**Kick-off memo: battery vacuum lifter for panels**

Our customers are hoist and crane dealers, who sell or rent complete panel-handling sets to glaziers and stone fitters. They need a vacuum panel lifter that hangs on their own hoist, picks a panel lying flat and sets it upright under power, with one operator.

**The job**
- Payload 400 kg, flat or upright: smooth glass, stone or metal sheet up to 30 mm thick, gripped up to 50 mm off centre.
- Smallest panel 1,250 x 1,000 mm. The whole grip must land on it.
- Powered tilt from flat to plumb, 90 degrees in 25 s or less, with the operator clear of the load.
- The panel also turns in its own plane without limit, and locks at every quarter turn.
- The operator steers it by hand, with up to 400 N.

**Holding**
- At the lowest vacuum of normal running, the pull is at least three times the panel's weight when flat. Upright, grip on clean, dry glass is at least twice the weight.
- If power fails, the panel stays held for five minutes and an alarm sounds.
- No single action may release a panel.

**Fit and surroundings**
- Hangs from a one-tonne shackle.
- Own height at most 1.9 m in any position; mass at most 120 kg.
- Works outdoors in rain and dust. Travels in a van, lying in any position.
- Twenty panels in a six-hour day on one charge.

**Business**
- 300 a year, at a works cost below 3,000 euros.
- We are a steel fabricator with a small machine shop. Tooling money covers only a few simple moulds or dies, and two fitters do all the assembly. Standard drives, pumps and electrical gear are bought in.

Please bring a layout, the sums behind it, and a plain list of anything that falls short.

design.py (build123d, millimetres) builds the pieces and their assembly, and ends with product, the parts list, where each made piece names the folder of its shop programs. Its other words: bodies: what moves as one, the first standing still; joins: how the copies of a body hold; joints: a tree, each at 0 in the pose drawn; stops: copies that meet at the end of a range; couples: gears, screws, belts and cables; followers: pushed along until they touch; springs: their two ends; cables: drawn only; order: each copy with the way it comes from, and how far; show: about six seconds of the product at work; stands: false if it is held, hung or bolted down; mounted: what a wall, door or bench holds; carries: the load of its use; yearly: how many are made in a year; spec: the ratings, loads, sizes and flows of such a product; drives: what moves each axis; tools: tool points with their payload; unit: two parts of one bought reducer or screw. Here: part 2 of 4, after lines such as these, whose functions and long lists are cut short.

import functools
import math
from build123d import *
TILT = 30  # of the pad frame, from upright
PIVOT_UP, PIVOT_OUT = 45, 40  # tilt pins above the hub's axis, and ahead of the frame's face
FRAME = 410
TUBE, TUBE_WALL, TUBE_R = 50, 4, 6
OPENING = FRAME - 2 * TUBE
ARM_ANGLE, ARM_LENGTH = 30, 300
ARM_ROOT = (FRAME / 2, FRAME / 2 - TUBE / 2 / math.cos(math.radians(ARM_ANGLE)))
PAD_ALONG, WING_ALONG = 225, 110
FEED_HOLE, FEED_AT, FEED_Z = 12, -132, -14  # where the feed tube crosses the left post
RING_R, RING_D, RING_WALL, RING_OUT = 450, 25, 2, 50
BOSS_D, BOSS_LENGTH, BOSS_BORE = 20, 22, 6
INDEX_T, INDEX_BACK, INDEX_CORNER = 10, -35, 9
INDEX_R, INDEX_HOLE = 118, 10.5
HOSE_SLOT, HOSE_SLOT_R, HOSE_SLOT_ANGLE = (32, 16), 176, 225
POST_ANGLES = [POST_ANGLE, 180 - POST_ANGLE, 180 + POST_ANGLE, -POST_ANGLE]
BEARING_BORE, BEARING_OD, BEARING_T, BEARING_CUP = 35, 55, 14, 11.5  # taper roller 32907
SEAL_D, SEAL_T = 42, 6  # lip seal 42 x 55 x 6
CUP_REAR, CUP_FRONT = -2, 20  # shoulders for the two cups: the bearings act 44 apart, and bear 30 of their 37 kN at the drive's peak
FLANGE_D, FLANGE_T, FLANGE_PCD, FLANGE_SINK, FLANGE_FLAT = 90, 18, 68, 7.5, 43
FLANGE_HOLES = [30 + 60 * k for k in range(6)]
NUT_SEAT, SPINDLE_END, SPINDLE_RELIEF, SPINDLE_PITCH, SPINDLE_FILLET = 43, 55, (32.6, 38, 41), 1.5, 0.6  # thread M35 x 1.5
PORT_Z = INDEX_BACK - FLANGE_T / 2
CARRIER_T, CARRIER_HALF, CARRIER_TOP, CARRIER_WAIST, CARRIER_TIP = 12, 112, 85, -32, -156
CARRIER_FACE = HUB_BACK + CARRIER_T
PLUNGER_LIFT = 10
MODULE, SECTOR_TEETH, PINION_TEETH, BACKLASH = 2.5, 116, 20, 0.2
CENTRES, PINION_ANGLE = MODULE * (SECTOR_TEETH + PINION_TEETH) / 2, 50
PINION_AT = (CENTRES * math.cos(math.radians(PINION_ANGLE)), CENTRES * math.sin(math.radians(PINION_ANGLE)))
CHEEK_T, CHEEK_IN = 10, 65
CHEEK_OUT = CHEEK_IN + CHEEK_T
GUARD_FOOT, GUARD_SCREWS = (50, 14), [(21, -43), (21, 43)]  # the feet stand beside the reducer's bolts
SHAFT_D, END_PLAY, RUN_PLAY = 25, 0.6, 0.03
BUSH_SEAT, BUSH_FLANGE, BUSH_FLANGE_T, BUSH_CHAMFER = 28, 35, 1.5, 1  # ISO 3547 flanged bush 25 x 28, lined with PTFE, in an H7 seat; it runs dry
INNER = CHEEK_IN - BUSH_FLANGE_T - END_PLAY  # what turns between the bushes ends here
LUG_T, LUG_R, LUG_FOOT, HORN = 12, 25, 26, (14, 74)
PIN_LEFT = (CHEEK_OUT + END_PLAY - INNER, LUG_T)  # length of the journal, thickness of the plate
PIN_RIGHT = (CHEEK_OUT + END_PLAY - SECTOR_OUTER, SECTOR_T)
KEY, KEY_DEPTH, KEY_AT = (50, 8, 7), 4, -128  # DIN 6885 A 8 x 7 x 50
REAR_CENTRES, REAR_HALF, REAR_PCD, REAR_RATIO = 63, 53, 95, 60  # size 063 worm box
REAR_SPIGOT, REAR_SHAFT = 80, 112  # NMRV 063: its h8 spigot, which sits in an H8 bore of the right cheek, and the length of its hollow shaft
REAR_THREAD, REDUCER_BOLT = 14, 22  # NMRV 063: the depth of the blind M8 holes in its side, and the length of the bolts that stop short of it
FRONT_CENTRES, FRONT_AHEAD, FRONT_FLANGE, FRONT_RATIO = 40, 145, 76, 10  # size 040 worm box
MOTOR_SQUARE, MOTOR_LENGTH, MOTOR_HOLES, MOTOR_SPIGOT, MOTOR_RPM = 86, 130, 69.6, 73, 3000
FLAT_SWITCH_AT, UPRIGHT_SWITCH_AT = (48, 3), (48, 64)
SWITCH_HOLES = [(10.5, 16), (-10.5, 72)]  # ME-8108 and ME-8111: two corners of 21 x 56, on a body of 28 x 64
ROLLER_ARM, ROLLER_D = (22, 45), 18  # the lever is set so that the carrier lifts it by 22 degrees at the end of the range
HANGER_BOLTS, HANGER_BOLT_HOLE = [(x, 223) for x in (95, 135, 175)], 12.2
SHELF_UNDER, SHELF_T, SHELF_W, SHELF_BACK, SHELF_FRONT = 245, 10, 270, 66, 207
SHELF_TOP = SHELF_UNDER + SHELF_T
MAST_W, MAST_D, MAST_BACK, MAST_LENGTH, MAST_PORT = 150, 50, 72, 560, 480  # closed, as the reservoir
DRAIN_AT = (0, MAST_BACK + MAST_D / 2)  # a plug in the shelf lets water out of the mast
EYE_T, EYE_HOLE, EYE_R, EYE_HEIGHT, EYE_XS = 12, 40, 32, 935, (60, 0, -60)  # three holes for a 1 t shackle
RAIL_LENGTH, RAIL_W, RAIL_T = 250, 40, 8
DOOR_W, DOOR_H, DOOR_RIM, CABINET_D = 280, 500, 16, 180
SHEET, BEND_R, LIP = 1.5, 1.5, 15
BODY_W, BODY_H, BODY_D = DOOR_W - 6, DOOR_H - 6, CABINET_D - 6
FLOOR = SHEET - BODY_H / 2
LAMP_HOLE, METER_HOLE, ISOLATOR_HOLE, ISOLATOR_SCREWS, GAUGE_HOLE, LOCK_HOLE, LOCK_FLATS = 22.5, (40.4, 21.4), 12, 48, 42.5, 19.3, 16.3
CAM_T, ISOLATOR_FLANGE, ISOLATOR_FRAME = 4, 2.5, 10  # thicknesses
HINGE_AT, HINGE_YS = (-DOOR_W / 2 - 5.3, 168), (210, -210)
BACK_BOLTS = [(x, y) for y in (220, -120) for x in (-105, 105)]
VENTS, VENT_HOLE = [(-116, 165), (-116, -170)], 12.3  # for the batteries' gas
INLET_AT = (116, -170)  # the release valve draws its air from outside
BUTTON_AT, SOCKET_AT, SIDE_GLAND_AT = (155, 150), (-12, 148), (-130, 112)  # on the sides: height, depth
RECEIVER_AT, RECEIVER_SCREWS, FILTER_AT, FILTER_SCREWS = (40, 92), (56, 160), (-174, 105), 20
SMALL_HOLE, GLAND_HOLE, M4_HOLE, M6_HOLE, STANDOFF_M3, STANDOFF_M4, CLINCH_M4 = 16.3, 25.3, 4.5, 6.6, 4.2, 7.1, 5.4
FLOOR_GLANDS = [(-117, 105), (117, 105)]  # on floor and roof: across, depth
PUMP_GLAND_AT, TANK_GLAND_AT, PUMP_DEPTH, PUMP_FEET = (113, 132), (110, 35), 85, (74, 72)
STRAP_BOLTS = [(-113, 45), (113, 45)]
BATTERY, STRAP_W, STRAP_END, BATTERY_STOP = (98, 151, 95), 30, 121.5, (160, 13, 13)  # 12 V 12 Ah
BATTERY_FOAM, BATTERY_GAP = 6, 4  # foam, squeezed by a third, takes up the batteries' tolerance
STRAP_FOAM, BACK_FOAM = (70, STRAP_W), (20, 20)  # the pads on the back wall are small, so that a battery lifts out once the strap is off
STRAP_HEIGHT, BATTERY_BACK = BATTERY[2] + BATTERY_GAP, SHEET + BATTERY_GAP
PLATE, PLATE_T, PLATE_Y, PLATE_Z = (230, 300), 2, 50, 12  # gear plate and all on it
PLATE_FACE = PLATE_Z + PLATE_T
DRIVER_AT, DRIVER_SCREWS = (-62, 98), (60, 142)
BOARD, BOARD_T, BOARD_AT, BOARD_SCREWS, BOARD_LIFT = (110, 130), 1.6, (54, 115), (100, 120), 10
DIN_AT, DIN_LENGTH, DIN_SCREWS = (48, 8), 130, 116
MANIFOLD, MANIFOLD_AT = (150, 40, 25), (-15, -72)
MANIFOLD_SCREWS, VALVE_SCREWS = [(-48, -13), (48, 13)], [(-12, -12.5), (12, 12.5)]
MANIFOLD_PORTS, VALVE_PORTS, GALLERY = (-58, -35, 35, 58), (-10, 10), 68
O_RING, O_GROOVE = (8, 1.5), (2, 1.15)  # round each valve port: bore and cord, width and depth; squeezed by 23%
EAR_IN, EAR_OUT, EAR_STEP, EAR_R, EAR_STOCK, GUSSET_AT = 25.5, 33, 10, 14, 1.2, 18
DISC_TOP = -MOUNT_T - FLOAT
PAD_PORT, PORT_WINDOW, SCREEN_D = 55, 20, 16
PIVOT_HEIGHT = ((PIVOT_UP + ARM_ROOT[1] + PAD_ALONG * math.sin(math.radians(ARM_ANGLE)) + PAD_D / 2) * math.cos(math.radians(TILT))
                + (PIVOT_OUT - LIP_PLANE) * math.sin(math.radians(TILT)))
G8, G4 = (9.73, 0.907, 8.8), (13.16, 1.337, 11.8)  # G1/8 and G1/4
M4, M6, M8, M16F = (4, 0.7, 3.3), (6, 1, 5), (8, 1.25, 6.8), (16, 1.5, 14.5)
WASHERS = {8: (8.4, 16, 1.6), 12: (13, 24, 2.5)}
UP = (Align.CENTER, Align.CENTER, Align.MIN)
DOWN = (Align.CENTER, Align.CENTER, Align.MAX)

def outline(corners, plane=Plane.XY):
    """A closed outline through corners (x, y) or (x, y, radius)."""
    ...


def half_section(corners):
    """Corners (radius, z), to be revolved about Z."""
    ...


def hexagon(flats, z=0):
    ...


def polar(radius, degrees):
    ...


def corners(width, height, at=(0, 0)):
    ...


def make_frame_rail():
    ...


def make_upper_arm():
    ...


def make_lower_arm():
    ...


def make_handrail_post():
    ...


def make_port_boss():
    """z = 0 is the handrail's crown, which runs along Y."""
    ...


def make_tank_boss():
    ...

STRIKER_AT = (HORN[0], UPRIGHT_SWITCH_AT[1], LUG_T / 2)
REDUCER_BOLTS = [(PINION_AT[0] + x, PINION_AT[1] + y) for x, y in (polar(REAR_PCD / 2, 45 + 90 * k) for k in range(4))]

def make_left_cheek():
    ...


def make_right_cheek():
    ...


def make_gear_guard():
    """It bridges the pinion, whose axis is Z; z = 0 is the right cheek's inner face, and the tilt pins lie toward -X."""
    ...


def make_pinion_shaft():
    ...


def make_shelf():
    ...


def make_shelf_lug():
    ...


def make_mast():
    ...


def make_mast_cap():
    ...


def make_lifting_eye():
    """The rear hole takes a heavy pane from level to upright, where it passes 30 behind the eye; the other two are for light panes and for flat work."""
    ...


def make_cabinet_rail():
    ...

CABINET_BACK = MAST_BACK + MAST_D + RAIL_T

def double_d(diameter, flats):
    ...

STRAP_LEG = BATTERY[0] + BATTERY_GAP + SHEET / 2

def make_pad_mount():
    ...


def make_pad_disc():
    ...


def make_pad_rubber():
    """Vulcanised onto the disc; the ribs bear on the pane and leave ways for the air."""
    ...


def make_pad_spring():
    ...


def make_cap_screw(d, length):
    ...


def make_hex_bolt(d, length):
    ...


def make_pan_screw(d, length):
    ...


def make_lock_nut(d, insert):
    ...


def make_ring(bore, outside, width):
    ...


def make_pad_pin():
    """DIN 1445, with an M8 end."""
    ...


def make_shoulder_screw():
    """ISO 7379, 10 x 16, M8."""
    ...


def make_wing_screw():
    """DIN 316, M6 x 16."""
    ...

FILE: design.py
def make_circlip():
    """On the nose of the middle shaft, in a groove of 17."""
    with BuildPart() as ring:
        with BuildSketch():
            with Locations((0, -0.5)):
                Circle(10.7)
            with Locations((-3.2, 10.4), (3.2, 10.4)):
                RectangleRounded(3.8, 4.2, 0.8)
                Circle(1, mode=Mode.SUBTRACT)
            Circle(8.5, mode=Mode.SUBTRACT)
            Rectangle(2.6, 20, align=(Align.CENTER, Align.MIN), mode=Mode.SUBTRACT)
        extrude(amount=1.2)
    return ring.part


def make_bush():
    """z = 0 is the underside of its flange."""
    bore, seat = SHAFT_D / 2, BUSH_SEAT / 2
    with BuildPart() as bush:
        revolve(half_section([(bore, -BUSH_FLANGE_T, 1.35), (BUSH_FLANGE / 2, -BUSH_FLANGE_T), (BUSH_FLANGE / 2, 0), (seat, 0), (seat, CHEEK_T - 0.6), (seat - 0.2, CHEEK_T), (bore, CHEEK_T)]), Axis.Z)
    return bush.part


def make_o_ring():
    with BuildPart() as ring:
        Torus(sum(O_RING) / 2, O_RING[1] / 2)
    return ring.part


def make_key():
    with BuildPart() as key:
        with BuildSketch():
            SlotOverall(*KEY[:2])
        extrude(amount=KEY[2])
    return key.part


# ================================================================ bought: hub parts
def make_bearing_cup():
    with BuildPart() as cup:
        revolve(half_section([(24, 0), (BEARING_OD / 2, 0, 0.6), (BEARING_OD / 2, BEARING_CUP), (26.3, BEARING_CUP)]), Axis.Z)
    return cup.part


def make_bearing_cone():
    with BuildPart() as cone:
        revolve(half_section([(BEARING_BORE / 2, 0), (20.5, 0), (20.5, 1.5), (24.25, 1.5), (26.15, 11), (23, 11.7), (23, BEARING_T), (BEARING_BORE / 2, BEARING_T, 0.6)]), Axis.Z)
    return cone.part


def make_lip_seal(shaft, outside, width):
    r, rim = shaft / 2, outside / 2
    with BuildPart() as seal:
        revolve(half_section([(rim, 0), (rim, width), (r + 0.6, width), (r + 0.6, width / 2), (r, 1.5), (r + 1.8, 1), (r + 1.8, width - 1.5), (rim - 1.5, width - 1.5), (rim - 1.5, 0)]), Axis.Z)
    return seal.part


def make_plunger_body():
    """Cam-action index plunger; z = 0 is the carrier's face."""
    with BuildPart() as body:
        with Locations((0, 0, 0.5 - CARRIER_T)):
            Cylinder(M16F[0] / 2, 29.5 + CARRIER_T, align=UP)
        Hole(5.05)
        Cylinder(6.3, PLUNGER_LIFT + 3, align=UP, mode=Mode.SUBTRACT)
    return body.part


def make_plunger_pin():
    with BuildPart() as pin:
        revolve(half_section([(0, -22), (4, -22), (5, -21), (5, 0), (6.2, 0), (6.2, 3), (5, 3), (5, 30), (8, 30), (8, 41), (7, 42), (0, 42)]), Axis.Z)
        with Locations((-8, 0, 36)):
            Box(8, 6, 6, mode=Mode.SUBTRACT)
    return pin.part


def make_plunger_lever():
    with BuildPart() as lever:
        with Locations((-7, 0, 36)):
            Box(6, 6, 6)
        with BuildSketch(Plane.XY.offset(32)):
            with Locations((-29, 0)):
                RectangleRounded(42, 8, 3)
        extrude(amount=8)
    return lever.part


# ================================================================ bought: double worm reducer 040 + 063, and motor
def make_rear_case():
    """Size 063: the output lies along X, the worm along Y below it."""
    worm = Plane((0, 0, -REAR_CENTRES), z_dir=(0, -1, 0))
    with BuildPart() as case:
        with BuildSketch(Plane.YZ):
            Circle(63)
        extrude(amount=44, both=True)
        with BuildSketch(Plane.YZ):
            Circle(55)
        extrude(amount=REAR_HALF, both=True)
        with Locations(Plane.YZ):
            Cylinder(REAR_SPIGOT / 2 - 0.02, REAR_SHAFT)
        with Locations((-15, 0, 60)):
            Cylinder(9, 10, align=UP)  # the seat of its oil plug
        with Locations(worm):
            Cylinder(31, 144)
        with BuildSketch(*[Plane.YZ.offset(x - 1.5) for x in range(-27, 28, 9)]):  # cooling fins
            with Locations((0, -14)):
                RectangleRounded(140, 168, 22)
        extrude(amount=3)
        with BuildSketch(Plane.YZ.offset(33), Plane.YZ.offset(-51.5)):  # the two frames with the feet
            with Locations((0, -15)):
                RectangleRounded(144, 174, 4)
        extrude(amount=18.5)
        with BuildSketch(Plane.YZ.offset(38), Plane.YZ.offset(-52)):
            with Locations((0, -15)):
                RectangleRounded(126, 156, 6)
            Circle(55, mode=Mode.SUBTRACT)
        extrude(amount=14, mode=Mode.SUBTRACT)
        with Locations(*[Plane((x, y, z), z_dir=(0, 1, 0)) for x in (-42.5, 42.5) for y in (-72, 72) for z in (50, -80)]):
            Hole(4.25, 12)
        with Locations(*[(x, y, z) for x in (-42.5, 42.5) for y in (-72, 72) for z in (63, 37)]):
            Box(11, 8, 10, mode=Mode.SUBTRACT)
        with Locations(worm.offset(72)):  # the bell that carries the small box
            Cylinder(32, 26, align=UP)
        with Locations(worm.offset(FRONT_AHEAD - 39)):
            Cylinder(44, 9, align=DOWN)
        with Locations(Plane.YZ):  # the oil room and bearing seats
            Cylinder(57, 60, mode=Mode.SUBTRACT)
            Cylinder(37.5, 92, mode=Mode.SUBTRACT)
            Hole(22.7)
        with Locations(Plane.YZ.offset(REAR_SHAFT / 2)):
            Hole(25, 4)
        with Locations(worm):
            Cylinder(23.5, 124, mode=Mode.SUBTRACT)
            Cylinder(10.3, FRONT_AHEAD, align=UP, mode=Mode.SUBTRACT)
        with Locations(*[Plane((-REAR_HALF, *polar(REAR_PCD / 2, 45 + 90 * k)), z_dir=(1, 0, 0)) for k in range(4)]):
            Hole(M8[0] / 2, REAR_THREAD)
    return case.part


def make_output_wheel():
    rim = REAR_CENTRES - 11
    with BuildPart() as wheel:
        Cylinder(22.5, REAR_SHAFT)
        Cylinder(rim, 22)
        Hole(SHAFT_D / 2)
        Box(SHAFT_D / 2 + 3.3, KEY[1], REAR_SHAFT, align=(Align.MIN, Align.CENTER, Align.CENTER), mode=Mode.SUBTRACT)
    return wheel.part


def make_reducer_cap():
    with BuildPart() as cap:
        revolve(half_section([(0, 1), (23.5, 1), (23.5, -4), (25, -4), (25, 0), (30, 0), (30, 2.5, 1), (0, 2.5)]), Axis.Z)
    return cap.part


def make_oil_plug():
    with BuildPart() as plug:
        Cylinder(8, 3, align=UP)
        chamfer(plug.edges().group_by(Axis.Z)[-1], 0.8)
        extrude(hexagon(6, 3), -2, mode=Mode.SUBTRACT)
    return plug.part


def make_cover_screw():
    with BuildPart() as screw:
        revolve(half_section([(0, 0), (3.2, 0), (3.2, 2.6, 1.6), (0, 2.6)]), Axis.Z)
        with Locations((0, 0, 2.6), Location((0, 0, 2.6), (0, 0, 90))):
            Box(3.6, 0.8, 2.6, mode=Mode.SUBTRACT)
    return screw.part


def make_middle_shaft():
    """The large box's worm, and on its nose the small box's wheel."""
    f, rim = FRONT_AHEAD, FRONT_CENTRES - 9
    with BuildPart() as shaft:
        revolve(half_section([(0, -61), (10, -61), (10, -30), (10.7, -30), (10.7, 30), (10, 30), (10, f - 38), (15, f - 38), (15, f - 9), (rim, f - 9), (rim, f + 9), (15, f + 9), (15, f + 38),
                              (8.5, f + 38), (8.5, f + 39.3), (9, f + 39.3), (9, f + 41), (8, f + 42), (3, f + 42), (0, f + 38)]), Axis.Z)
    return shaft.part


def make_input_worm():
    with BuildPart() as worm:
        revolve(half_section([(0, 2), (12.5, 2), (12.5, 38), (15, 38), (15, 42), (8.7, 42), (8.7, 104), (11, 104), (11, 109), (8.5, 109), (8.5, 119), (0, 119)]), Axis.Z)
        Cylinder(7, 36, align=UP, mode=Mode.SUBTRACT)
        Box(9.3, 5, 36, align=(Align.MIN, Align.CENTER, Align.MIN), mode=Mode.SUBTRACT)
    return worm.part


def star(plane):
    """The eight-lobed side flange of the small box."""
    with BuildSketch(plane) as sketch:
        add(outline([(*polar(50, 22.5 * k), 6.5) if k % 2 == 0 else (*polar(35.5, 22.5 * k), 8) for k in range(16)]))
    return sketch.sketch


def make_front_case():
    """Size 040: the output lies along Z, the worm along X above it."""
    worm = Plane((0, FRONT_CENTRES, 0), x_dir=(0, 1, 0), z_dir=(-1, 0, 0))
    with BuildPart() as case:
        with BuildSketch():
            with Locations((0, 10.75)):
                RectangleRounded(100, 121.5, 3)
        extrude(amount=35, both=True)
        with BuildSketch(Plane.XY.offset(20), Plane.XY.offset(-36)):
            with Locations((0, 10.75)):
                RectangleRounded(89, 108, 4)
        extrude(amount=16, mode=Mode.SUBTRACT)
        with Locations((0, -50, 0)):
            Box(56, 4, 72, mode=Mode.SUBTRACT)  # between the feet
        with Locations(*[(x, y, 0) for x in (-43, 43) for y in (-35, 55)]):
            Box(7, 8, 70)  # lugs round the holes of its feet
        with Locations(*[(x, -43, 0) for x in (-35, 35)]):
            Box(8, 7, 70)
        with Locations((0, FRONT_CENTRES + 14, 0)):
            Box(56, 3, 58)  # a rib on the worm's barrel
        with Locations(worm):
            Cylinder(28, 98)
            Cylinder(28, FRONT_FLANGE, align=UP)
        extrude(star(Plane.XY.offset(-39)), 74)
        with BuildSketch(worm.offset(FRONT_FLANGE)):
            RectangleRounded(MOTOR_SQUARE, MOTOR_SQUARE, 5)
            with GridLocations(MOTOR_HOLES, MOTOR_HOLES, 2, 2):
                Circle(3.3, mode=Mode.SUBTRACT)
        extrude(amount=-10)
        with Locations(worm.offset(FRONT_FLANGE)):
            Hole(MOTOR_SPIGOT / 2 + 0.05, 3)
            Hole(23.5, 38)
        with Locations(worm.offset(-45)):  # the oil room and bearing seats
            Cylinder(20, 90, align=UP, mode=Mode.SUBTRACT)
        Cylinder(33, 32, mode=Mode.SUBTRACT)
        Cylinder(27.5, 60, mode=Mode.SUBTRACT)
        Hole(15.3)
        with Locations((0, 0, 30)):
            Cylinder(21, 10, align=UP, mode=Mode.SUBTRACT)
        with PolarLocations(37.5, 4, 45):
            with Locations((0, 0, 35)):
                Hole(3, 10)
    return case.part


def make_star_flange():
    with BuildPart() as flange:
        extrude(star(Plane.XY), 4)
        Hole(21)
        with PolarLocations(37.5, 4, 45):
            Hole(3)
        with BuildSketch():
            Circle(26.5)
            Circle(23.5, mode=Mode.SUBTRACT)
            Rectangle(60, 2, mode=Mode.SUBTRACT)
            Rectangle(2, 60, mode=Mode.SUBTRACT)
            with PolarLocations(0, 4):
                add(outline([(31, -10, 0.8), (43.5, 0, 2), (31, 10, 0.8)]))
        extrude(amount=4, mode=Mode.SUBTRACT)
    return flange.part


def make_motor_case():
    """Its face is z = 0; the cable leaves a hood on top."""
    with BuildPart() as case:
        with BuildSketch():
            RectangleRounded(MOTOR_SQUARE, MOTOR_SQUARE, 5)
        extrude(amount=-MOTOR_LENGTH)
        with BuildSketch(Plane.XY.offset(-10)):
            with GridLocations(MOTOR_SQUARE, MOTOR_SQUARE, 2, 2):
                RectangleRounded(29, 29, 6)
        extrude(amount=-MOTOR_LENGTH, mode=Mode.SUBTRACT)
        with BuildSketch(Plane.XY.offset(-20), Plane.XY.offset(26 - MOTOR_LENGTH)):  # seams of the two end shields
            Rectangle(MOTOR_SQUARE + 2, MOTOR_SQUARE + 2)
            Rectangle(MOTOR_SQUARE - 1.2, MOTOR_SQUARE - 1.2, mode=Mode.SUBTRACT)
        extrude(amount=0.8, mode=Mode.SUBTRACT)
        Cylinder(MOTOR_SPIGOT / 2, 2, align=UP)
        with GridLocations(MOTOR_HOLES, MOTOR_HOLES, 2, 2):
            Hole(3.3, 10)
        extrude(outline([(40, 2 - MOTOR_LENGTH), (52, 2 - MOTOR_LENGTH), (62, 10 - MOTOR_LENGTH), (62, 36 - MOTOR_LENGTH), (40, 36 - MOTOR_LENGTH)], Plane.YZ), 16, both=True)
        with Locations((0, 52, 36 - MOTOR_LENGTH)):
            Hole(8.2, 16)
        with Locations((0, 0, -16)):
            Cylinder(36, 92, align=DOWN, mode=Mode.SUBTRACT)
        with Locations((0, 0, 2)):
            Hole(7.1, MOTOR_LENGTH - 8)
    return case.part


def make_motor_rotor():
    with BuildPart() as rotor:
        revolve(half_section([(0, -120), (7, -120), (7, -97), (21, -97), (21, -27), (7, -27), (7, 33), (6, 34), (0, 34)]), Axis.Z)
        with Locations((0, 0, 7)):
            Box(9, 5, 25, align=(Align.MIN, Align.CENTER, Align.MIN))  # its key
    return rotor.part


def make_rating_plate():
    with BuildPart() as plate:
        with BuildSketch():
            RectangleRounded(52, 32, 2)
        extrude(amount=0.5)
    return plate.part


# ================================================================ bought: limit switches (z = 0 lies on the cheek)
def make_limit_switch():
    with BuildPart() as switch:
        with BuildSketch():
            with Locations((0, 44)):
                RectangleRounded(28, 64, 2)
        extrude(amount=25)
        with Locations(Plane((0, 76, 12.5), z_dir=(0, 1, 0))):
            Cylinder(8.5, 12, align=UP)
            with Locations((0, 0, 12)):
                Hole(5.2, 10)
        with Locations(*[(*at, 25) for at in SWITCH_HOLES]):
            CounterBoreHole(2.2, 3.8, 3)
    return switch.part


def make_switch_head(lever):
    with BuildPart() as head:
        Box(22, 24, 25, align=UP)
        with BuildSketch(Plane.XZ.offset(-7), Plane.XZ.offset(7.6)):  # seams of its base and its cover
            with Locations((0, 12.5)):
                Rectangle(24, 27)
                Rectangle(20.8, 23.8, mode=Mode.SUBTRACT)
        extrude(amount=-0.6, mode=Mode.SUBTRACT)
        with Locations(Pos(0, 0, 25) if lever else Plane((0, -12, 11), z_dir=(0, -1, 0))):
            Hole(4.05, 18)
    return head.part


def make_roller_lever():
    x, y = ROLLER_ARM
    with BuildPart() as lever:
        with Locations((0, 0, 8)):
            Cylinder(4, 18, align=UP)
        with Locations((0, 0, 25.3)):
            Cylinder(8, 10, align=UP)
        with BuildSketch(Plane.XY.offset(34)):
            SlotCenterPoint((x / 6, -y / 6), (x, -y), 8)
        extrude(amount=2)
        with BuildSketch(Plane.XY.offset(27)):  # the block that clamps the arm
            with Locations((x / 8, -y / 8)):
                RectangleRounded(28, 14, 2, rotation=math.degrees(math.atan2(-y, x)))
        extrude(amount=10.5)
        with Locations((x / 5, -y / 5, 37.5)):
            Cylinder(3.5, 3, align=UP)
        with Locations((x, -y, 34)):
            Cylinder(ROLLER_D / 2, 7, align=DOWN)
    return lever.part


def make_switch_plunger():
    with BuildPart() as plunger:
        revolve(half_section([(0, -12), (4, -12), (4, 12, 3), (0, 12)]), Axis.Z)
    return plunger.part


# ================================================================ bought: vacuum parts
@functools.cache
def make_fitting(thread, flats):
    """Straight, for 8 mm tube."""
    with BuildPart() as fitting:
        extrude(hexagon(flats), 5)
        Cylinder(thread[0] / 2, 6, align=DOWN)
        revolve(half_section([(0, 5), (5, 5), (5, 7), (6.5, 7), (6.5, 15), (5.5, 17), (0, 17)]), Axis.Z)
        Hole(3)
        with Locations((0, 0, 17)):
            Hole(4.1, 10)
    return fitting.part


ELBOW_H, ELBOW_REACH, PAD_ELBOW_H = 14, 22, 25


@functools.cache
def make_elbow_stud(height, thread=G8, flats=13):
    with BuildPart() as stud:
        extrude(hexagon(flats), 5)
        Cylinder(thread[0] / 2, 6, align=DOWN)
        Cylinder(4.5, height - 4, align=UP)
        with Locations((0, 0, height - 7.5)):
            Cylinder(5.2, 1.5, align=UP)  # the collar that keeps the body on
        Hole(2.8)
    return stud.part


@functools.cache
def make_elbow_body(height):
    """It swivels on its stud; the tube goes in from +X."""
    with BuildPart() as body:
        with Locations((0, 0, height - 8.8)):
            Cylinder(7, 16.5, align=UP)
        chamfer(body.edges().group_by(Axis.Z)[-1], 2)
        with Locations(Plane.YZ.shift_origin((0, 0, height))):
            Cylinder(6.5, ELBOW_REACH, align=UP)
            Cylinder(2.8, ELBOW_REACH, align=UP, mode=Mode.SUBTRACT)
            with Locations((0, 0, ELBOW_REACH)):
                Hole(4.1, 12)
        Cylinder(4.5, height - 4, align=UP, mode=Mode.SUBTRACT)
        Cylinder(2.8, height + 2, align=UP, mode=Mode.SUBTRACT)
        with Locations((0, 0, height - 7.5)):
            Cylinder(5.2, 1.5, align=UP, mode=Mode.SUBTRACT)
    return body.part


@functools.cache
def make_elbow(thread=G8, flats=13):
    with BuildPart() as elbow:
        add(make_elbow_stud(ELBOW_H, thread, flats))
        add(make_elbow_body(ELBOW_H))
    return elbow.part


VALVE_LENGTH, VALVE_BALL = 34, 14


def make_ball_valve():
    with BuildPart() as valve:
        extrude(hexagon(17), VALVE_LENGTH)
        Cylinder(G4[0] / 2, 9, align=DOWN)
        Hole(3)
        with Locations((0, 0, VALVE_LENGTH)):
            Hole(G4[0] / 2, 9)
        with Locations(Plane((0, -6, VALVE_BALL), z_dir=(0, 1, 0))):
            Cylinder(5.05, 11, align=UP, mode=Mode.SUBTRACT)
            Cylinder(3.05, 20, align=UP, mode=Mode.SUBTRACT)
    return valve.part


def make_valve_handle():
    """Its stem lies along Z, the passage along X."""
    with BuildPart() as handle:
        with Locations((0, 0, -6)):
            Cylinder(5, 11, align=UP)
            Cylinder(3, 15, align=UP)
        with Locations(Plane.YZ):
            Hole(3)
        with BuildSketch(Plane.XY.offset(8.8)):
            Circle(7)
        extrude(amount=5)
        extrude(outline([(-7, 10), (15, 10), (15, 16, 2), (-7, 23, 3)], Plane.XZ), 2, both=True)
    return handle.part


def make_grommet():
    """z = 0 is the wall's outer face."""
    hole, bore = FEED_HOLE / 2, 4.1
    with BuildPart() as grommet:
        revolve(half_section([(bore, 2), (hole + 2, 2, 1), (hole + 2, 0), (hole, 0), (hole, -TUBE_WALL), (hole + 1.5, -TUBE_WALL), (hole - 0.5, -TUBE_WALL - 2), (bore, -TUBE_WALL - 2)]), Axis.Z)
    return grommet.part


def make_screen():
    with BuildPart() as screen:
        Cylinder(SCREEN_D / 2 - 0.2, 1, align=DOWN)
        with HexLocations(1.6, 3, 3):
            Hole(1.3)  # for the mesh
    return screen.part


def make_check_valve():
    with BuildPart() as valve:
        extrude(hexagon(14), 26)
        Cylinder(G8[0] / 2, 6, align=DOWN)
        Hole(2.5)
        with Locations((0, 0, 26)):
            Hole(G8[0] / 2, 8)
    return valve.part


def make_vacuum_switch():
    with BuildPart() as switch:
        extrude(hexagon(19), 9)
        revolve(half_section([(0, -6), (G8[0] / 2, -6), (G8[0] / 2, 9), (13, 9), (13, 38, 3), (0, 38)]), Axis.Z)
        with Locations((0, 0, -6)):
            Hole(2, 10)
        with Locations((-6, 0, 38), (0, 0, 38), (6, 0, 38)):  # break, common, make
            Box(0.8, 6.3, 8, align=UP)
    return switch.part


AIR_PORT = Plane((0, -17, 11), x_dir=(1, 0, 0), z_dir=(0, -1, 0))


def make_release_valve():
    """At rest it joins the pads to the reservoir; switched, it lets air from the port in its side into the pads."""
    with BuildPart() as valve:
        Box(34, 34, 22, align=UP)
        Cylinder(12, 58, align=UP)
        with Locations((0, 16, 45)):
            Box(16, 16, 20)
        with Locations(*VALVE_SCREWS):
            Hole(M4_HOLE / 2, 22)
        with Locations(*[(x, 0) for x in VALVE_PORTS]):
            Hole(2.5, 12)
        with Locations(Plane.YZ.shift_origin((0, 0, 10))):
            Cylinder(2.5, 25, mode=Mode.SUBTRACT)
        with Locations(AIR_PORT):
            Hole(G8[0] / 2, 8)
    return valve.part


def make_air_inlet():
    """z = 0 is the wall's outer face; the tube goes in from inside."""
    with BuildPart() as inlet:
        extrude(hexagon(17), 4)
        revolve(half_section([(0, -18), (6, -18), (6, 4), (7, 4), (5.5, 18, 2), (0, 18)]), Axis.Z)
        with Locations(Plane((0, 0, -18), z_dir=(0, 0, -1))):
            CounterBoreHole(3, 4.1, 12, 34)
    return inlet.part


FILTER_OUT, FILTER_HALF = 22, 17


def make_filter_head():
    """z = 0 lies on the cabinet's side, and the bowl hangs toward -Y."""
    with BuildPart() as head:
        with BuildSketch(Plane.XZ):
            with Locations((0, FILTER_OUT)):
                RectangleRounded(2 * FILTER_HALF, 32, 4)
        extrude(amount=14, both=True)
        with BuildSketch(Plane.XZ.offset(8)):  # the collar that takes the bowl
            with Locations((0, FILTER_OUT)):
                RectangleRounded(2 * FILTER_HALF, 38, 4)
        extrude(amount=6)
        Box(2 * FILTER_HALF - 4, 18, 8, align=UP)
        with Locations(*[(k * FILTER_SCREWS / 2, 0) for k in (-1, 1)]):
            Hole(M4[0] / 2, 10)
        with Locations(*[Plane((k * FILTER_HALF, 0, FILTER_OUT), z_dir=(k, 0, 0)) for k in (-1, 1)]):
            Hole(G8[0] / 2, 12)
        with Locations(*[Plane((k * 7.5, 0, FILTER_OUT), z_dir=(0, -1, 0)) for k in (-1, 1)]):
            Cylinder(2.4, 14, align=UP, mode=Mode.SUBTRACT)
    return head.part


def make_filter_bowl():
    with BuildPart() as bowl:
        revolve(half_section([(13, 0), (12, 52, 6), (5, 52), (5, 56), (3, 56), (3, 60), (0, 60), (0, 50), (10, 50, 5), (11, 0)]), Axis.Z)
    return bowl.part


PUMP_AXIS, PUMP_FOOT, PUMP_DECK, PUMP_PORT, PUMP_HALF = 64, 15, 120, 128, 90


def make_pump_body():
    """Twin rocking-piston pump; z = 0 is the roof that it stands on."""
    shaft = Plane.YZ.shift_origin((0, 0, PUMP_AXIS))
    with BuildPart() as pump:
        with Locations(shaft):
            Cylinder(34, 80)
            Cylinder(30, 160)
            with GridLocations(56, 56, 2, 2):
                Cylinder(2, 92)  # tie rods
        with BuildSketch(shaft.offset(38), shaft.offset(-44)):
            RectangleRounded(70, 70, 10)
        extrude(amount=6)
        for side in (-1, 1):
            with Locations((side * PUMP_FEET[0] / 2, 0, PUMP_FOOT)):
                Box(14, 88, 12, align=UP)
            with Locations((side * 41, 0, PUMP_FOOT)):
                Box(6, 56, PUMP_DECK - PUMP_FOOT - 5, align=UP)
            with Locations((side * 62, 0, PUMP_AXIS)):
                Cylinder(18, 50, align=UP)
            with BuildSketch(Plane.XY.offset(PUMP_DECK)):
                with Locations((side * 60, 0)):
                    RectangleRounded(58, 62, 9)
            extrude(amount=-18)
        with Locations(*[(x, y, PUMP_FOOT) for x, y in corners(*PUMP_FEET)]):
            Hole(M4[0] / 2, 12)
    return pump.part


def make_pump_shroud():
    with BuildPart() as shroud:
        with BuildSketch(Plane.YZ.offset(46)):
            with Locations((0, PUMP_AXIS)):
                Circle(44)
                Rectangle(68, 38, align=(Align.CENTER, Align.MIN))
            with Locations((0, PUMP_DECK - 18)):
                Rectangle(90, 20, align=(Align.CENTER, Align.MIN), mode=Mode.SUBTRACT)
        extrude(amount=PUMP_HALF - 46)
        with Locations(Plane.YZ.shift_origin((0, 0, PUMP_AXIS))):
            Cylinder(30, 2 * PUMP_HALF - 6, mode=Mode.SUBTRACT)
            with Locations((0, 0, PUMP_HALF)):
                with PolarLocations(19, 10):
                    Box(18, 4, 8, mode=Mode.SUBTRACT)  # vents
        with Locations((62, 0, PUMP_AXIS)):
            Cylinder(18.2, 50, align=UP, mode=Mode.SUBTRACT)
    return shroud.part


def make_pump_head():
    with BuildPart() as head:
        with BuildSketch(Plane.XY.offset(PUMP_DECK)):
            RectangleRounded(58, 62, 9)
        extrude(amount=6)
        with BuildSketch(Plane.XY.offset(PUMP_DECK + 6)):
            RectangleRounded(46, 52, 8)
        extrude(amount=11, taper=12)
        with Locations(*[Plane((0, y, PUMP_PORT), z_dir=(1, 0, 0)) for y in (-13, 13)]):
            Cylinder(7.8, 58)
        with Locations(*[(x, 0, PUMP_DECK + 6) for x in (-14, -7, 7, 14)]):
            Box(2.5, 50, 14, align=UP)
        with Locations((0, 0, PUMP_DECK + 6)):
            Box(7, 50, 17, align=UP)
            with GridLocations(46, 50, 2, 2):
                Cylinder(3.5, 4, align=UP)  # screw heads
        with Locations(Plane((29, -13, PUMP_PORT), z_dir=(1, 0, 0)), Plane((-29, -13, PUMP_PORT), z_dir=(1, 0, 0)), Plane((29, 13, PUMP_PORT), z_dir=(1, 0, 0)), Plane((-29, 13, PUMP_PORT), z_dir=(1, 0, 0))):
            Hole(G8[0] / 2, 8)
    return head.part


def make_cross_tube():
    with BuildPart() as tube:
        Cylinder(6.5, 62)
        Cylinder(G8[0] / 2, 74)
        Hole(3.5)
    return tube.part


def make_port_plug(length):
    with BuildPart() as plug:
        Cylinder(G8[0] / 2, length, align=DOWN)
        extrude(hexagon(5), -4, mode=Mode.SUBTRACT)
    return plug.part


def make_silencer():
    with BuildPart() as silencer:
        revolve(half_section([(0, -6), (G8[0] / 2, -6), (G8[0] / 2, 0), (9, 0), (14, 3), (14, 18), (16, 18), (16, 33), (18, 33), (18, 38, 1.5), (2.5, 38), (2.5, 39.5, 1), (0, 39.5)]), Axis.Z)
    return silencer.part


def make_buffer():
    with BuildPart() as buffer:
        Cylinder(7.5, PUMP_FOOT, align=UP)
        Cylinder(M4[0] / 2, PUMP_FOOT + 10, align=UP)
        Hole(M4[0] / 2, 6)
    return buffer.part


# ================================================================ bought: door and cabinet fittings (z = 0 is the panel's outer face)
def make_lamp_body():
    with BuildPart() as lamp:
        revolve(half_section([(0, -42), (9, -42), (9, -27), (11, -27), (11, 0), (14.5, 0), (14.5, 4), (9, 4), (9, 1), (0, 1)]), Axis.Z)
    return lamp.part


def make_lamp_lens():
    with BuildPart() as lens:
        revolve(half_section([(0, 1), (9, 1), (9, 4), (13.5, 4), (13, 13, 4), (0, 13)]), Axis.Z)
    return lens.part


def make_sounder():
    with BuildPart() as sounder:
        revolve(half_section([(0, -42), (9, -42), (9, -27), (11, -27), (11, 0), (14.5, 0), (14, 14, 3), (0, 14)]), Axis.Z)
        with BuildSketch(Plane.XY.offset(14)):
            for radius in (10, 7, 4):
                Circle(radius)
                Circle(radius - 1.2, mode=Mode.SUBTRACT)
        extrude(amount=-1.5, mode=Mode.SUBTRACT)
    return sounder.part


def make_meter():
    with BuildPart() as meter:
        Box(44, 25, 2.5, align=UP)
        Box(40, 21, 16, align=DOWN)
        for side in (-1, 1):
            extrude(outline([(side * 20, -SHEET), (side * 20.7, -SHEET), (side * 20, -7)], Plane.XZ), 4, both=True)  # snap barb
        with Locations((0, 0, 2.5)):
            Box(41, 22, 0.2, align=DOWN, mode=Mode.SUBTRACT)  # inside its bezel
            Box(36, 17, 1, align=DOWN, mode=Mode.SUBTRACT)
    return meter.part


def make_meter_window():
    with BuildPart() as window:
        Box(36, 17, 0.8, align=UP)
    return window.part


def make_isolator_body():
    with BuildPart() as body:
        with BuildSketch(Plane.XY.offset(-SHEET)):
            RectangleRounded(60, 60, 5)
            with GridLocations(ISOLATOR_SCREWS, ISOLATOR_SCREWS, 2, 2):
                Circle(M4_HOLE / 2, mode=Mode.SUBTRACT)
        extrude(amount=-ISOLATOR_FLANGE)
        with BuildSketch(Plane.XY.offset(-SHEET)):
            RegularPolygon(23, 8, major_radius=False, rotation=22.5)
        extrude(amount=-52)
        Hole(3.1, 22)
    return body.part


def make_isolator_frame():
    with BuildPart() as frame:
        with BuildSketch():
            RectangleRounded(64, 64, 4)
        extrude(amount=ISOLATOR_FRAME)
        with Locations((0, 0, ISOLATOR_FRAME)):
            Box(57, 57, 1, align=DOWN, mode=Mode.SUBTRACT)
        Hole(3.1)
        Cylinder(5.1, 4.1, align=UP, mode=Mode.SUBTRACT)
        with GridLocations(ISOLATOR_SCREWS, ISOLATOR_SCREWS, 2, 2):
            Hole(M4[0] / 2)
    return frame.part


def make_isolator_face():
    with BuildPart() as face:
        Box(57, 57, 1, align=UP)
        Hole(3.1)
    return face.part


def make_isolator_knob():
    skirt = ISOLATOR_FRAME + 0.2
    with BuildPart() as knob:
        revolve(half_section([(0, -20), (3, -20), (3, 2), (5, 2), (5, 4), (3, 4), (3, skirt), (23, skirt), (22, 19, 4), (0, 20)]), Axis.Z)
        extrude(outline([(-23, 12), (25, 12), (23, 27, 3), (-21, 35, 4)], Plane.YZ), 4.5, both=True)
        with Locations((0, 27, 12)):
            Box(9, 8, 4, align=UP)  # its pointer
    return knob.part


def make_gauge_case():
    with BuildPart() as case:
        revolve(half_section([(3, -44), (6.5, -44), (6.5, -26), (21, -26), (21, 0), (26, 0), (25, 8, 2), (20, 8), (20, 2), (0, 2), (0, -30), (3, -30)]), Axis.Z)
        with Locations((0, 0, -44)):
            Hole(4.1, 10)
    return case.part


def make_gauge_dial():
    with BuildPart() as dial:
        Cylinder(20, 1, align=UP)
        Cylinder(1, 3, align=UP)
        with Locations((0, 0, 1)):
            with PolarLocations(16, 11, -45, 297):
                Box(4, 0.7, 0.6, mode=Mode.SUBTRACT)
    return dial.part


def make_gauge_pointer():
    with BuildPart() as pointer:
        Cylinder(2, 2, align=UP)
        extrude(outline([(-6, -1), (15, -0.3), (15, 0.3), (-6, 1)], Plane.XY.offset(1)), 0.6)
        Hole(1)
    return pointer.part


def make_gauge_glass():
    with BuildPart() as glass:
        Cylinder(20, 1.5, align=UP)
    return glass.part


def make_lock_barrel():
    with BuildPart() as barrel:
        extrude(double_d(19, 16), -16)
        revolve(half_section([(0, 0), (13.5, 0), (13, 2, 1), (10, 3), (0, 3)]), Axis.Z)
        Hole(6.55)
    return barrel.part


CAM_FRONT = -16.2
CAM_BACK = CAM_FRONT - CAM_T


def make_lock_plug():
    with BuildPart() as plug:
        with Locations((0, 0, 3)):
            Cylinder(6.5, 3 - CAM_FRONT, align=DOWN)
            Box(6, 6, 3 - CAM_BACK, align=DOWN)
            Cylinder(5, 6, align=DOWN, mode=Mode.SUBTRACT)  # for a round key with two bits
            Box(12, 2.5, 6, align=DOWN, mode=Mode.SUBTRACT)
            Cylinder(2.5, 6, align=DOWN)
        with Locations(Plane((0, 0, CAM_BACK), z_dir=(0, 0, -1))):
            Hole(M4[0] / 2, 8)
    return plug.part


def make_lock_cam():
    """Cranked, to reach behind the cabinet's lip."""
    grip = BODY_D - SHEET - CABINET_D
    with BuildPart() as cam:
        extrude(outline([(-8, CAM_FRONT), (16, CAM_FRONT), (24, grip), (43, grip), (43, grip - CAM_T), (26, grip - CAM_T), (18, CAM_BACK), (-8, CAM_BACK)], Plane.XZ), 8, both=True)
        Box(6, 6, -CAM_BACK, align=DOWN, mode=Mode.SUBTRACT)
        extrude(outline([(-8, grip), (-18, grip - 3.5), (-18, grip - 3.5 - CAM_T), (-8, grip - CAM_T)], Plane.YZ.offset(28)), 15)  # the ramp that draws the door in
    return cam.part


def make_hinge_pin_half():
    """Along Z; X points to the cabinet and the flag reaches back to its side."""
    reach = -BODY_W / 2 - HINGE_AT[0]
    with BuildPart() as half:
        revolve(half_section([(0, -30), (4.5, -30, 2.5), (4.5, -25), (3.5, -24), (5, -24), (5, 0), (3, 0), (3, 17), (0, 17)]), Axis.Z)
        extrude(outline([(-1.5, 0), (1.5, 0), (1.5, 12), (reach, 12), (reach, 20), (-1.5, 20, 3)], Plane.XY.offset(-21)), 20)
    return half.part


def make_hinge_socket_half():
    with BuildPart() as half:
        revolve(half_section([(3.05, 0), (5, 0), (5, 25, 3), (0, 25), (0, 19), (3.05, 19)]), Axis.Z)
        with Locations((-DOOR_W / 2 - HINGE_AT[0], -2, 1)):
            Box(2, 8, 20, align=(Align.MAX, Align.CENTER, Align.MIN))
    return half.part


@functools.cache
def make_gland(d, flats, bore, height):
    with BuildPart() as gland:
        extrude(hexagon(flats), 5)
        extrude(hexagon(flats - 1, 8), height / 2 - 3)
        revolve(half_section([(0, -9), (d / 2, -9), (d / 2, 8), (flats / 2 - 1, 8), (flats / 2 - 1, height, 3), (0, height)]), Axis.Z)
        Hole(bore / 2)
    return gland.part


CONDUIT_D, TUBE_D = 10, 8  # of the limit switch's conduit, and of the vacuum tube that is tied to it


def make_cable_tie():
    with BuildPart() as tie:
        with BuildSketch():
            SlotOverall(CONDUIT_D + TUBE_D + 3, CONDUIT_D + 2.2)
            with Locations((0, CONDUIT_D / 2 + 2.5)):
                Rectangle(7, 5)
            SlotOverall(CONDUIT_D + TUBE_D + 1, CONDUIT_D + 0.2, mode=Mode.SUBTRACT)
        extrude(amount=2.4, both=True)
    return tie.part


def make_vent():
    with BuildPart() as vent:
        extrude(hexagon(17), 3)
        revolve(half_section([(0, -7), (6, -7), (6, 3), (8, 3), (8, 7.5, 2), (0, 7.5)]), Axis.Z)
        with Locations((0, 0, 5)):
            Hole(3)
            with PolarLocations(0, 2, 0, 180):
                Box(18, 3, 1.5, align=DOWN, mode=Mode.SUBTRACT)
    return vent.part


def make_socket():
    """Its two contacts are female, and lie deep in the insert."""
    with BuildPart() as socket:
        revolve(half_section([(0, -12), (8, -12), (8, 0), (10, 0), (10, 1.5), (0, 1.5)]), Axis.Z)
        with BuildSketch(Plane.XY.offset(1.5)):
            Circle(6.5)
            Circle(5, mode=Mode.SUBTRACT)
            with Locations((0, 5)):
                Rectangle(2, 2)  # keyway
            with Locations((-2.5, 0), (2.5, 0)):
                Circle(1)
        extrude(amount=-9, mode=Mode.SUBTRACT)
    return socket.part


def make_socket_cap():
    """A rubber flap over the socket, with a thick lip to pull it by."""
    with BuildPart() as cap:
        extrude(outline([(-19, 0), (16, 0), (16, 8, 2), (6, 7, 2), (2, 3, 2), (-19, 2.5)], Plane.YZ), 12, both=True)
        Cylinder(10, 1.5, align=UP, mode=Mode.SUBTRACT)
    return cap.part


BUTTON_TRAVEL = 2.5


def make_button_body():
    with BuildPart() as body:
        revolve(half_section([(0, -20), (8, -20), (8, 0), (9, 0), (9, 9, 1), (7.1, 9), (7.1, 3 - BUTTON_TRAVEL), (0, 3 - BUTTON_TRAVEL)]), Axis.Z)
    return body.part


def make_button_cap():
    with BuildPart() as cap:
        revolve(half_section([(0, 3), (7, 3), (7, 14, 1.5), (0, 14)]), Axis.Z)
    return cap.part


RECEIVER, RECEIVER_GLAND = (80, 190, 36), (14, 20)
LID_SCREWS = [(*at, 12) for at in corners(RECEIVER[0] - 12, RECEIVER[1] - 12)]


def make_receiver_case():
    width, length, height = RECEIVER
    with BuildPart() as case:
        with BuildSketch():
            RectangleRounded(width, length, 7)
        extrude(amount=height)
        with Locations(Plane((RECEIVER_GLAND[0], -length / 2, RECEIVER_GLAND[1]), z_dir=(0, -1, 0))):
            Cylinder(13, 7, align=UP)
            Cylinder(10, 20, align=UP)
            Hole(4.7, 20)
        with GridLocations(*RECEIVER_SCREWS, 2, 2):
            Hole(M4[0] / 2, 10)
    return case.part


def make_receiver_lid():
    width, length, _ = RECEIVER
    with BuildPart() as lid:
        with BuildSketch():
            RectangleRounded(width, length, 7)
        extrude(amount=24, taper=4)
        extrude(outline([(-length / 2, 0), (length / 2, 0), (length / 2, 14), (80, 14, 20), (32, 17, 4), (28, 22, 2), (-78, 22, 12), (-length / 2, 14)], Plane.YZ), width, both=True, mode=Mode.INTERSECT)
        with Locations(*LID_SCREWS):
            Box(12, 12, 14, align=UP, mode=Mode.SUBTRACT)  # its corners are cut down for the screws
    return lid.part


def make_battery():
    with BuildPart() as battery:
        with BuildSketch():
            RectangleRounded(*BATTERY[:2], 3)
        extrude(amount=BATTERY[2])
        with Locations((-30, -62, BATTERY[2]), (30, -62, BATTERY[2])):
            Box(6.3, 10, 5, align=UP)
    return battery.part


def make_battery_foam(size):
    with BuildPart() as foam:
        Box(*size, BATTERY_FOAM, align=UP)
    return foam.part


def make_driver():
    with BuildPart() as driver:
        Box(97, 151, 3, align=UP)
        with Locations((-6, 0)):
            Box(85, 130, 48, align=UP)
        with Locations((42, 0)):
            Box(12, 110, 30, align=UP)  # its row of terminals
        with Locations(*[(x, 0, 48) for x in range(-42, 31, 8)]):
            Box(5, 130, 14, align=DOWN, mode=Mode.SUBTRACT)
        with GridLocations(*DRIVER_SCREWS, 2, 2):
            Hole(M4_HOLE / 2)
    return driver.part


def make_din_rail():
    """EN 60715, 35 x 7.5."""
    half = [(13.5, 0), (13.5, 6.5), (17.5, 6.5), (17.5, 7.5), (12.5, 7.5), (12.5, 1)]
    with BuildPart() as rail:
        extrude(outline([*half, *[(-y, z) for y, z in half[::-1]]], Plane.YZ), DIN_LENGTH / 2, both=True)
        with GridLocations(DIN_SCREWS, 1, 2, 1):
            Hole(M4_HOLE / 2)
    return rail.part


def make_din_device(width, length, shoulder, height):
    """Fuse holder, contactor or terminals; two barbs reach behind the rail."""
    half = [(17.5, 7.5), (17.5, 6.5), (16.9, 6.5), (18.5, 3), (length / 2, 3), (length / 2, shoulder), (17, shoulder), (17, height)]
    with BuildPart() as device:
        extrude(outline([*half, *[(-y, z) for y, z in half[::-1]]], Plane.YZ), width / 2, both=True)
    return device.part


# ================================================================ where things stand
def facing(at, z_dir, x_dir=None):
    return Plane(at, x_dir=x_dir, z_dir=z_dir).location


FLIP = Rot(180, 0, 0)
SIDE = facing((0, 0, PIVOT_HEIGHT), (-1, 0, 0), (0, -1, 0))  # x forward, y up, z to the left
TILTED = SIDE * Rot(0, 0, TILT)
FACE = Pos(0, 0, PIVOT_HEIGHT) * Rot(90 - TILT, 0, 0) * Pos(0, -PIVOT_UP, -PIVOT_OUT)  # the pad frame's front face

# Arms, valves and pads: upper right, upper left, lower left, lower right.
QUARTERS = [(1, 1), (-1, 1), (-1, -1), (1, -1)]
ARMS = [FACE * facing((i * ARM_ROOT[0], j * ARM_ROOT[1], -TUBE / 2), (0, 0, 1), (i * polar(1, ARM_ANGLE)[0], j * polar(1, ARM_ANGLE)[1], 0)) for i, j in QUARTERS]
MITRED = [arm * Rot(0 if i == j else 180, 0, 0) for arm, (i, j) in zip(ARMS, QUARTERS)]
WINGS = [arm * facing((WING_ALONG, -i * TUBE / 2, 0), (0, -i, 0), (1, 0, 0)) for arm, (i, _) in zip(ARMS, QUARTERS)]
MOUNTS = [arm * Pos(PAD_ALONG, 0, -TUBE / 2) * Rot(0, 0, 180 if i == j else 0) for arm, (i, j) in zip(ARMS, QUARTERS)]
DISCS = [mount * Pos(0, 0, DISC_TOP) for mount in MOUNTS]
PAD_PINS = [arm * facing((PAD_ALONG, i * EAR_OUT, 0), (0, i, 0), (1, 0, 0)) for arm, (i, _) in zip(ARMS, QUARTERS)]
PAD_ELBOWS = [disc * Pos(0, PAD_PORT, 0) * Rot(0, 0, 155 if i == j else 25) for disc, (i, j) in zip(DISCS, QUARTERS)]
POSTS = [FACE * Rot(0, 0, a) * Pos(RING_R, 0, 0) for a in POST_ANGLES]
BOSSES = [post * facing((RING_D / 2, 0, RING_OUT), (1, 0, 0), (0, 0, 1)) for post in POSTS]
VALVES = [boss * Pos(0, 0, BOSS_LENGTH) for boss in BOSSES]
HANDLES = [valve * facing((0, 0, VALVE_BALL), (0, 1, 0), (0, 0, 1)) for valve in VALVES]
FEED_BOSS = POSTS[2] * facing((-RING_D / 2 - 0.05, 0, RING_OUT), (-1, 0, 0), (0, 0, 1))  # inside the hoop, its cope bears at both ends
GROMMETS = [FACE * facing((x, FEED_AT, FEED_Z), (side, 0, 0)) for x, side in ((-FRAME / 2, -1), (-OPENING / 2, 1))]
SPINDLE = FACE * Rot(0, 0, HOSE_SLOT_ANGLE - 180)

SPINDLE_SCREWS = [SPINDLE * Pos(*polar(FLANGE_PCD / 2, a), INDEX_BACK - FLANGE_T + FLANGE_SINK) * FLIP for a in FLANGE_HOLES]
SPINDLE_PORT = SPINDLE * facing((-FLANGE_FLAT, 0, PORT_Z), (-1, 0, 0), (0, 1, 0))
SWIVEL = FACE * Pos(0, 0, SPINDLE_END) * Rot(0, 0, 75)
BEARINGS = [FACE * Pos(0, 0, CUP_REAR) * FLIP, FACE * Pos(0, 0, CUP_FRONT)]
PLUNGER = FACE * Pos(0, -INDEX_R, CARRIER_FACE)

LEFT_PIN, RIGHT_PIN = TILTED * Pos(0, 0, CHEEK_OUT + END_PLAY) * FLIP, TILTED * Pos(0, 0, -CHEEK_OUT - END_PLAY)
PIN_NUTS = [place * Pos(0, 0, sum(grip)) for place, grip in ((LEFT_PIN, PIN_LEFT), (RIGHT_PIN, PIN_RIGHT))]
BUSHES = [SIDE * facing((*at, side * CHEEK_IN), (0, 0, side)) for at, side in (((0, 0), 1), (PINION_AT, 1), ((0, 0), -1))]
MESH = PINION_ANGLE - TILT
PINION = TILTED * Rot(0, 0, MESH) * Pos(CENTRES, 0, 0) * Rot(0, 0, 180 + 180 / PINION_TEETH + MESH * SECTOR_TEETH / PINION_TEETH)
GUARD = SIDE * Pos(*PINION_AT, -CHEEK_IN) * Rot(0, 0, PINION_ANGLE)
REAR_BOX = Pos(CHEEK_OUT + REAR_HALF, -PINION_AT[0], PIVOT_HEIGHT + PINION_AT[1])
MIDDLE = REAR_BOX * Pos(0, 0, -REAR_CENTRES) * Rot(90, 0, 0)
FRONT_BOX = MIDDLE * Pos(0, 0, FRONT_AHEAD)
MOTOR = FRONT_BOX * facing((-FRONT_FLANGE, FRONT_CENTRES, 0), (1, 0, 0), (0, 0, -1))
MOTOR_BOLTS = [MOTOR * Pos(*at) for at in corners(MOTOR_HOLES, MOTOR_HOLES)]
FLAT_SWITCH = SIDE * Pos(*FLAT_SWITCH_AT, CHEEK_OUT)
UPRIGHT_SWITCH = SIDE * facing((*UPRIGHT_SWITCH_AT, CHEEK_IN), (0, 0, -1), (0, 1, 0))
SWITCH_PLUNGER = UPRIGHT_SWITCH * facing((0, -12, 11), (0, -1, 0))
LUG = TILTED * Pos(0, 0, INNER - LUG_T)
STRIKER = LUG * facing(STRIKER_AT, (1, 0, 0))
HANGER_SCREWS = [[SIDE * facing((*at, side * (CHEEK_OUT + CHEEK_T)), (0, 0, side)) for at in HANGER_BOLTS] for side in (1, -1)]
HANGER = Pos(0, 0, PIVOT_HEIGHT) * Rot(90, 0, 0)  # x right, y up, z forward from the tilt pins
BUNDLE = HANGER * facing((-117, 180, 231), (0, -1, -0.9), (1, 0, 0))  # the conduit runs down its z, with the tube beside it
SHELF = Pos(0, 0, PIVOT_HEIGHT + SHELF_TOP) * FLIP
MAST = Pos(0, -MAST_BACK - MAST_D / 2, PIVOT_HEIGHT + SHELF_TOP)
TANK_BOSS = MAST * facing((MAST_W / 2, 0, MAST_PORT), (1, 0, 0), (0, 0, 1))
TANK_ELBOW = TANK_BOSS * Pos(0, 0, BOSS_LENGTH)

CABINET = Pos(0, -CABINET_BACK, PIVOT_HEIGHT + SHELF_TOP + BODY_H / 2) * Rot(90, 0, 0)
DOOR = CABINET * Pos(0, 0, CABINET_D)
GEAR = CABINET * Pos(0, 0, PLATE_FACE)
PUMP = CABINET * facing((0, BODY_H / 2, PUMP_DEPTH), (0, 1, 0), (1, 0, 0))
BLOCK = GEAR * Pos(*MANIFOLD_AT)
BLOCK_TOP = BLOCK * Pos(0, 0, MANIFOLD[2])
CHECK_VALVE = BLOCK * facing((MANIFOLD[0] / 2, 0, MANIFOLD[2] / 2), (1, 0, 0), (0, 1, 0))
DIN = GEAR * Pos(*DIN_AT)
BOARD_PLACE = CABINET * Pos(*BOARD_AT, PLATE_Z + BOARD_LIFT)
BATTERIES = [CABINET * facing((k * BATTERY[0] / 2, FLOOR, BATTERY_BACK + BATTERY[1] / 2), (0, 1, 0), (1, 0, 0)) for k in (-1, 1)]
STRAP = CABINET * facing((0, FLOOR, STRAP_BOLTS[0][1]), (0, 1, 0), (1, 0, 0))
FOAMS = [*[STRAP * Pos(k * BATTERY[0] / 2, 0, STRAP_HEIGHT) * FLIP for k in (-1, 1)], *[STRAP * facing((k * (STRAP_LEG - SHEET / 2), 0, BATTERY[2] / 2), (-k, 0, 0), (0, 0, 1)) for k in (-1, 1)]]
VENT_PLACES = [CABINET * Pos(*at) * FLIP for at in VENTS]
INLET = CABINET * Pos(*INLET_AT) * FLIP
HINGES = [CABINET * facing((HINGE_AT[0], y, HINGE_AT[1]), (0, 1, 0), (1, 0, 0)) for y in HINGE_YS]


def on_side(side, height, depth):
    return CABINET * Pos(side * BODY_W / 2, height, depth) * Rot(0, side * 90, 0)


def on_end(end, across, depth):
    return CABINET * facing((across, end * BODY_H / 2, depth), (0, end, 0), (0, 0, 1))


def behind(place, thickness=SHEET):
    return place * Pos(0, 0, -thickness) * FLIP


LARGE_GLANDS = [on_end(-1, *FLOOR_GLANDS[0]), on_end(-1, *FLOOR_GLANDS[1]), on_end(1, *PUMP_GLAND_AT)]
SMALL_GLANDS = [on_side(-1, *SIDE_GLAND_AT), on_end(1, *TANK_GLAND_AT)]
BUTTONS, SOCKET = [on_side(side, *BUTTON_AT) for side in (-1, 1)], on_side(1, *SOCKET_AT)
RECEIVER_PLACE, FILTER = on_side(-1, *RECEIVER_AT), on_side(-1, *FILTER_AT)
PUMP_HEADS = [PUMP * Pos(side * 60, 0, 0) for side in (-1, 1)]
# The pump's front gallery is its intake, and the rear one its exhaust; each has a plug in its other end.
INTAKE_Y, EXHAUST_Y = -13, 13
PUMP_PLUGS = [PUMP * facing((side * 89, y, PUMP_PORT), (side, 0, 0)) for side, y in ((-1, INTAKE_Y), (1, EXHAUST_Y))]
SHROUD_SCREWS = [PUMP * facing((side * 57, -34, PUMP_AXIS + 33), (0, -1, 0)) for side in (-1, 1)]

# Elbows: filter front and rear, pump, manifold, check valve, release valve.
ELBOWS = [*[FILTER * facing((k * FILTER_HALF, 0, FILTER_OUT), (k, 0, 0), (0, -1, 0)) for k in (1, -1)],
          PUMP * facing((89, INTAKE_Y, PUMP_PORT), (1, 0, 0), (0, -0.3, -1)), BLOCK * facing((-MANIFOLD[0] / 2, 0, MANIFOLD[2] / 2), (-1, 0, 0), (0, 0, 1)), CHECK_VALVE * Pos(0, 0, 26) * Rot(0, 0, 45),
          BLOCK_TOP * AIR_PORT.location]
LARGE_FITTINGS = [*[valve * Pos(0, 0, VALVE_LENGTH) for valve in VALVES], FEED_BOSS * Pos(0, 0, BOSS_LENGTH)]
SMALL_FITTINGS = [SPINDLE_PORT, *[BLOCK_TOP * Pos(x, 0) for x in MANIFOLD_PORTS[::3]]]

if __name__ == "__main__":
    rail, standoff, boss, pad_pin, grommet, vent, port_plug = make_frame_rail(), make_handrail_post(), make_port_boss(), make_pad_pin(), make_grommet(), make_vent(), make_port_plug(6)
    upper_arm, lower_arm, bush, shelf_lug, cabinet_rail = make_upper_arm(), make_lower_arm(), make_bush(), make_shelf_lug(), make_cabinet_rail()
    mount, disc, rubber, spring, screen, shoulder_screw = make_pad_mount(), make_pad_disc(), make_pad_rubber(), make_pad_spring(), make_screen(), make_shoulder_screw()
    valve, handle, wing_screw, o_ring, oil_plug, cover_screw = make_ball_valve(), make_valve_handle(), make_wing_screw(), make_o_ring(), make_oil_plug(), make_cover_screw()
    cup, cone, hub_seal = make_bearing_cup(), make_bearing_cone(), make_lip_seal(SEAL_D, BEARING_OD, SEAL_T)
    shroud, head, cross_tube, buffer = make_pump_shroud(), make_pump_head(), make_cross_tube(), make_buffer()
    battery, battery_foam, vacuum_switch, pin_half, socket_half = make_battery(), make_battery_foam(STRAP_FOAM), make_vacuum_switch(), make_hinge_pin_half(), make_hinge_socket_half()
    limit_switch, button_body, button_cap, back_foam = make_limit_switch(), make_button_body(), make_button_cap(), make_battery_foam(BACK_FOAM)
    assembly = Compound(children=[
        MAST * make_mast(),  # Mast-1
        MAST * Pos(0, 0, MAST_LENGTH) * make_mast_cap(),  # Mast cap-1
        SIDE * Pos(0, 0, -EYE_T / 2) * make_lifting_eye(),  # Lifting eye-1
        SHELF * make_shelf(),  # Shelf-1
        SHELF * Pos(*DRAIN_AT, SHELF_T) * make_port_plug(8),  # Drain plug-1
        TANK_BOSS * make_tank_boss(),  # Tank boss-1
        *[SIDE * Pos(0, 0, z) * shelf_lug for z in (CHEEK_OUT, -CHEEK_OUT - CHEEK_T)],  # Shelf lug
        *[CABINET * Pos(0, y, -RAIL_T / 2) * cabinet_rail for _, y in BACK_BOLTS[::2]],  # Cabinet rail
        *[place * make_cap_screw(12, 40) for row in HANGER_SCREWS for place in row],  # Hanger bolt
        *[behind(place, 2 * CHEEK_T) * make_ring(*WASHERS[12]) for row in HANGER_SCREWS for place in row],  # Hanger washer
        *[behind(place, 2 * CHEEK_T + WASHERS[12][2]) * make_lock_nut(12, 3.6) for row in HANGER_SCREWS for place in row],  # Hanger nut
        SIDE * Pos(0, 0, CHEEK_IN) * make_left_cheek(),  # Left cheek-1
        SIDE * Pos(0, 0, -CHEEK_OUT) * make_right_cheek(),  # Right cheek-1
        *[place * bush for place in BUSHES],  # Bush

        PINION * make_pinion_shaft(),  # Pinion shaft-1
        PINION * facing((SHAFT_D / 2 - KEY_DEPTH, 0, KEY_AT), (1, 0, 0), (0, 0, 1)) * make_key(),  # Key-1
        REAR_BOX * make_rear_case(),  # Large worm case-1
        PINION * Pos(0, 0, -CHEEK_OUT - REAR_HALF) * make_output_wheel(),  # Output wheel-1
        *[REAR_BOX * facing((side * 30, 0, 0), (side, 0, 0)) * make_ring(45.06, 75, 16) for side in (-1, 1)],  # Output bearing
        REAR_BOX * facing((REAR_SHAFT / 2, 0, 0), (1, 0, 0)) * make_reducer_cap(),  # Reducer cap-1
        *[place * oil_plug for place in (REAR_BOX * Pos(-15, 0, 70), FRONT_BOX * facing((-20, 71.5, 10), (0, 1, 0)))],  # Oil plug
        MIDDLE * make_middle_shaft(),  # Middle worm shaft-1
        FRONT_BOX * Pos(0, 0, 38) * Rot(0, 0, -50) * make_circlip(),  # Circlip-1
        *[MIDDLE * Pos(0, 0, z) * make_ring(20.06, 47, 14) for z in (-62, 48)],  # Worm bearing
        FRONT_BOX * make_front_case(),  # Small worm case-1
        *[FRONT_BOX * Pos(0, 0, z) * make_ring(30.06, 55, 13) for z in (-30, 17)],  # Wheel bearing
        FRONT_BOX * Pos(0, 0, 35) * make_star_flange(),  # Star flange-1
        FRONT_BOX * Pos(0, 0, 30.5) * make_lip_seal(30, 42, 7),  # Reducer seal-1
        MOTOR * make_input_worm(),  # Input worm-1
        MOTOR * Pos(0, 0, 26) * make_ring(25.06, 47, 12),  # Input bearing-1
        MOTOR * Pos(0, 0, 109) * make_ring(17.06, 40, 12),  # Thrust bearing-1
        *[SIDE * Pos(*at, -CHEEK_IN) * make_hex_bolt(8, REDUCER_BOLT) for at in REDUCER_BOLTS],  # Reducer bolt
        GUARD * make_gear_guard(),  # Gear guard-1
        *[GUARD * Pos(*at, SHEET) * make_pan_screw(4, 10) for at in GUARD_SCREWS],  # Guard screw
        MOTOR * make_motor_case(),  # Motor case-1
        MOTOR * Pos(0, 0, -97) * make_ring(43, 72, 70),  # Motor stator-1
        MOTOR * make_motor_rotor(),  # Motor rotor-1
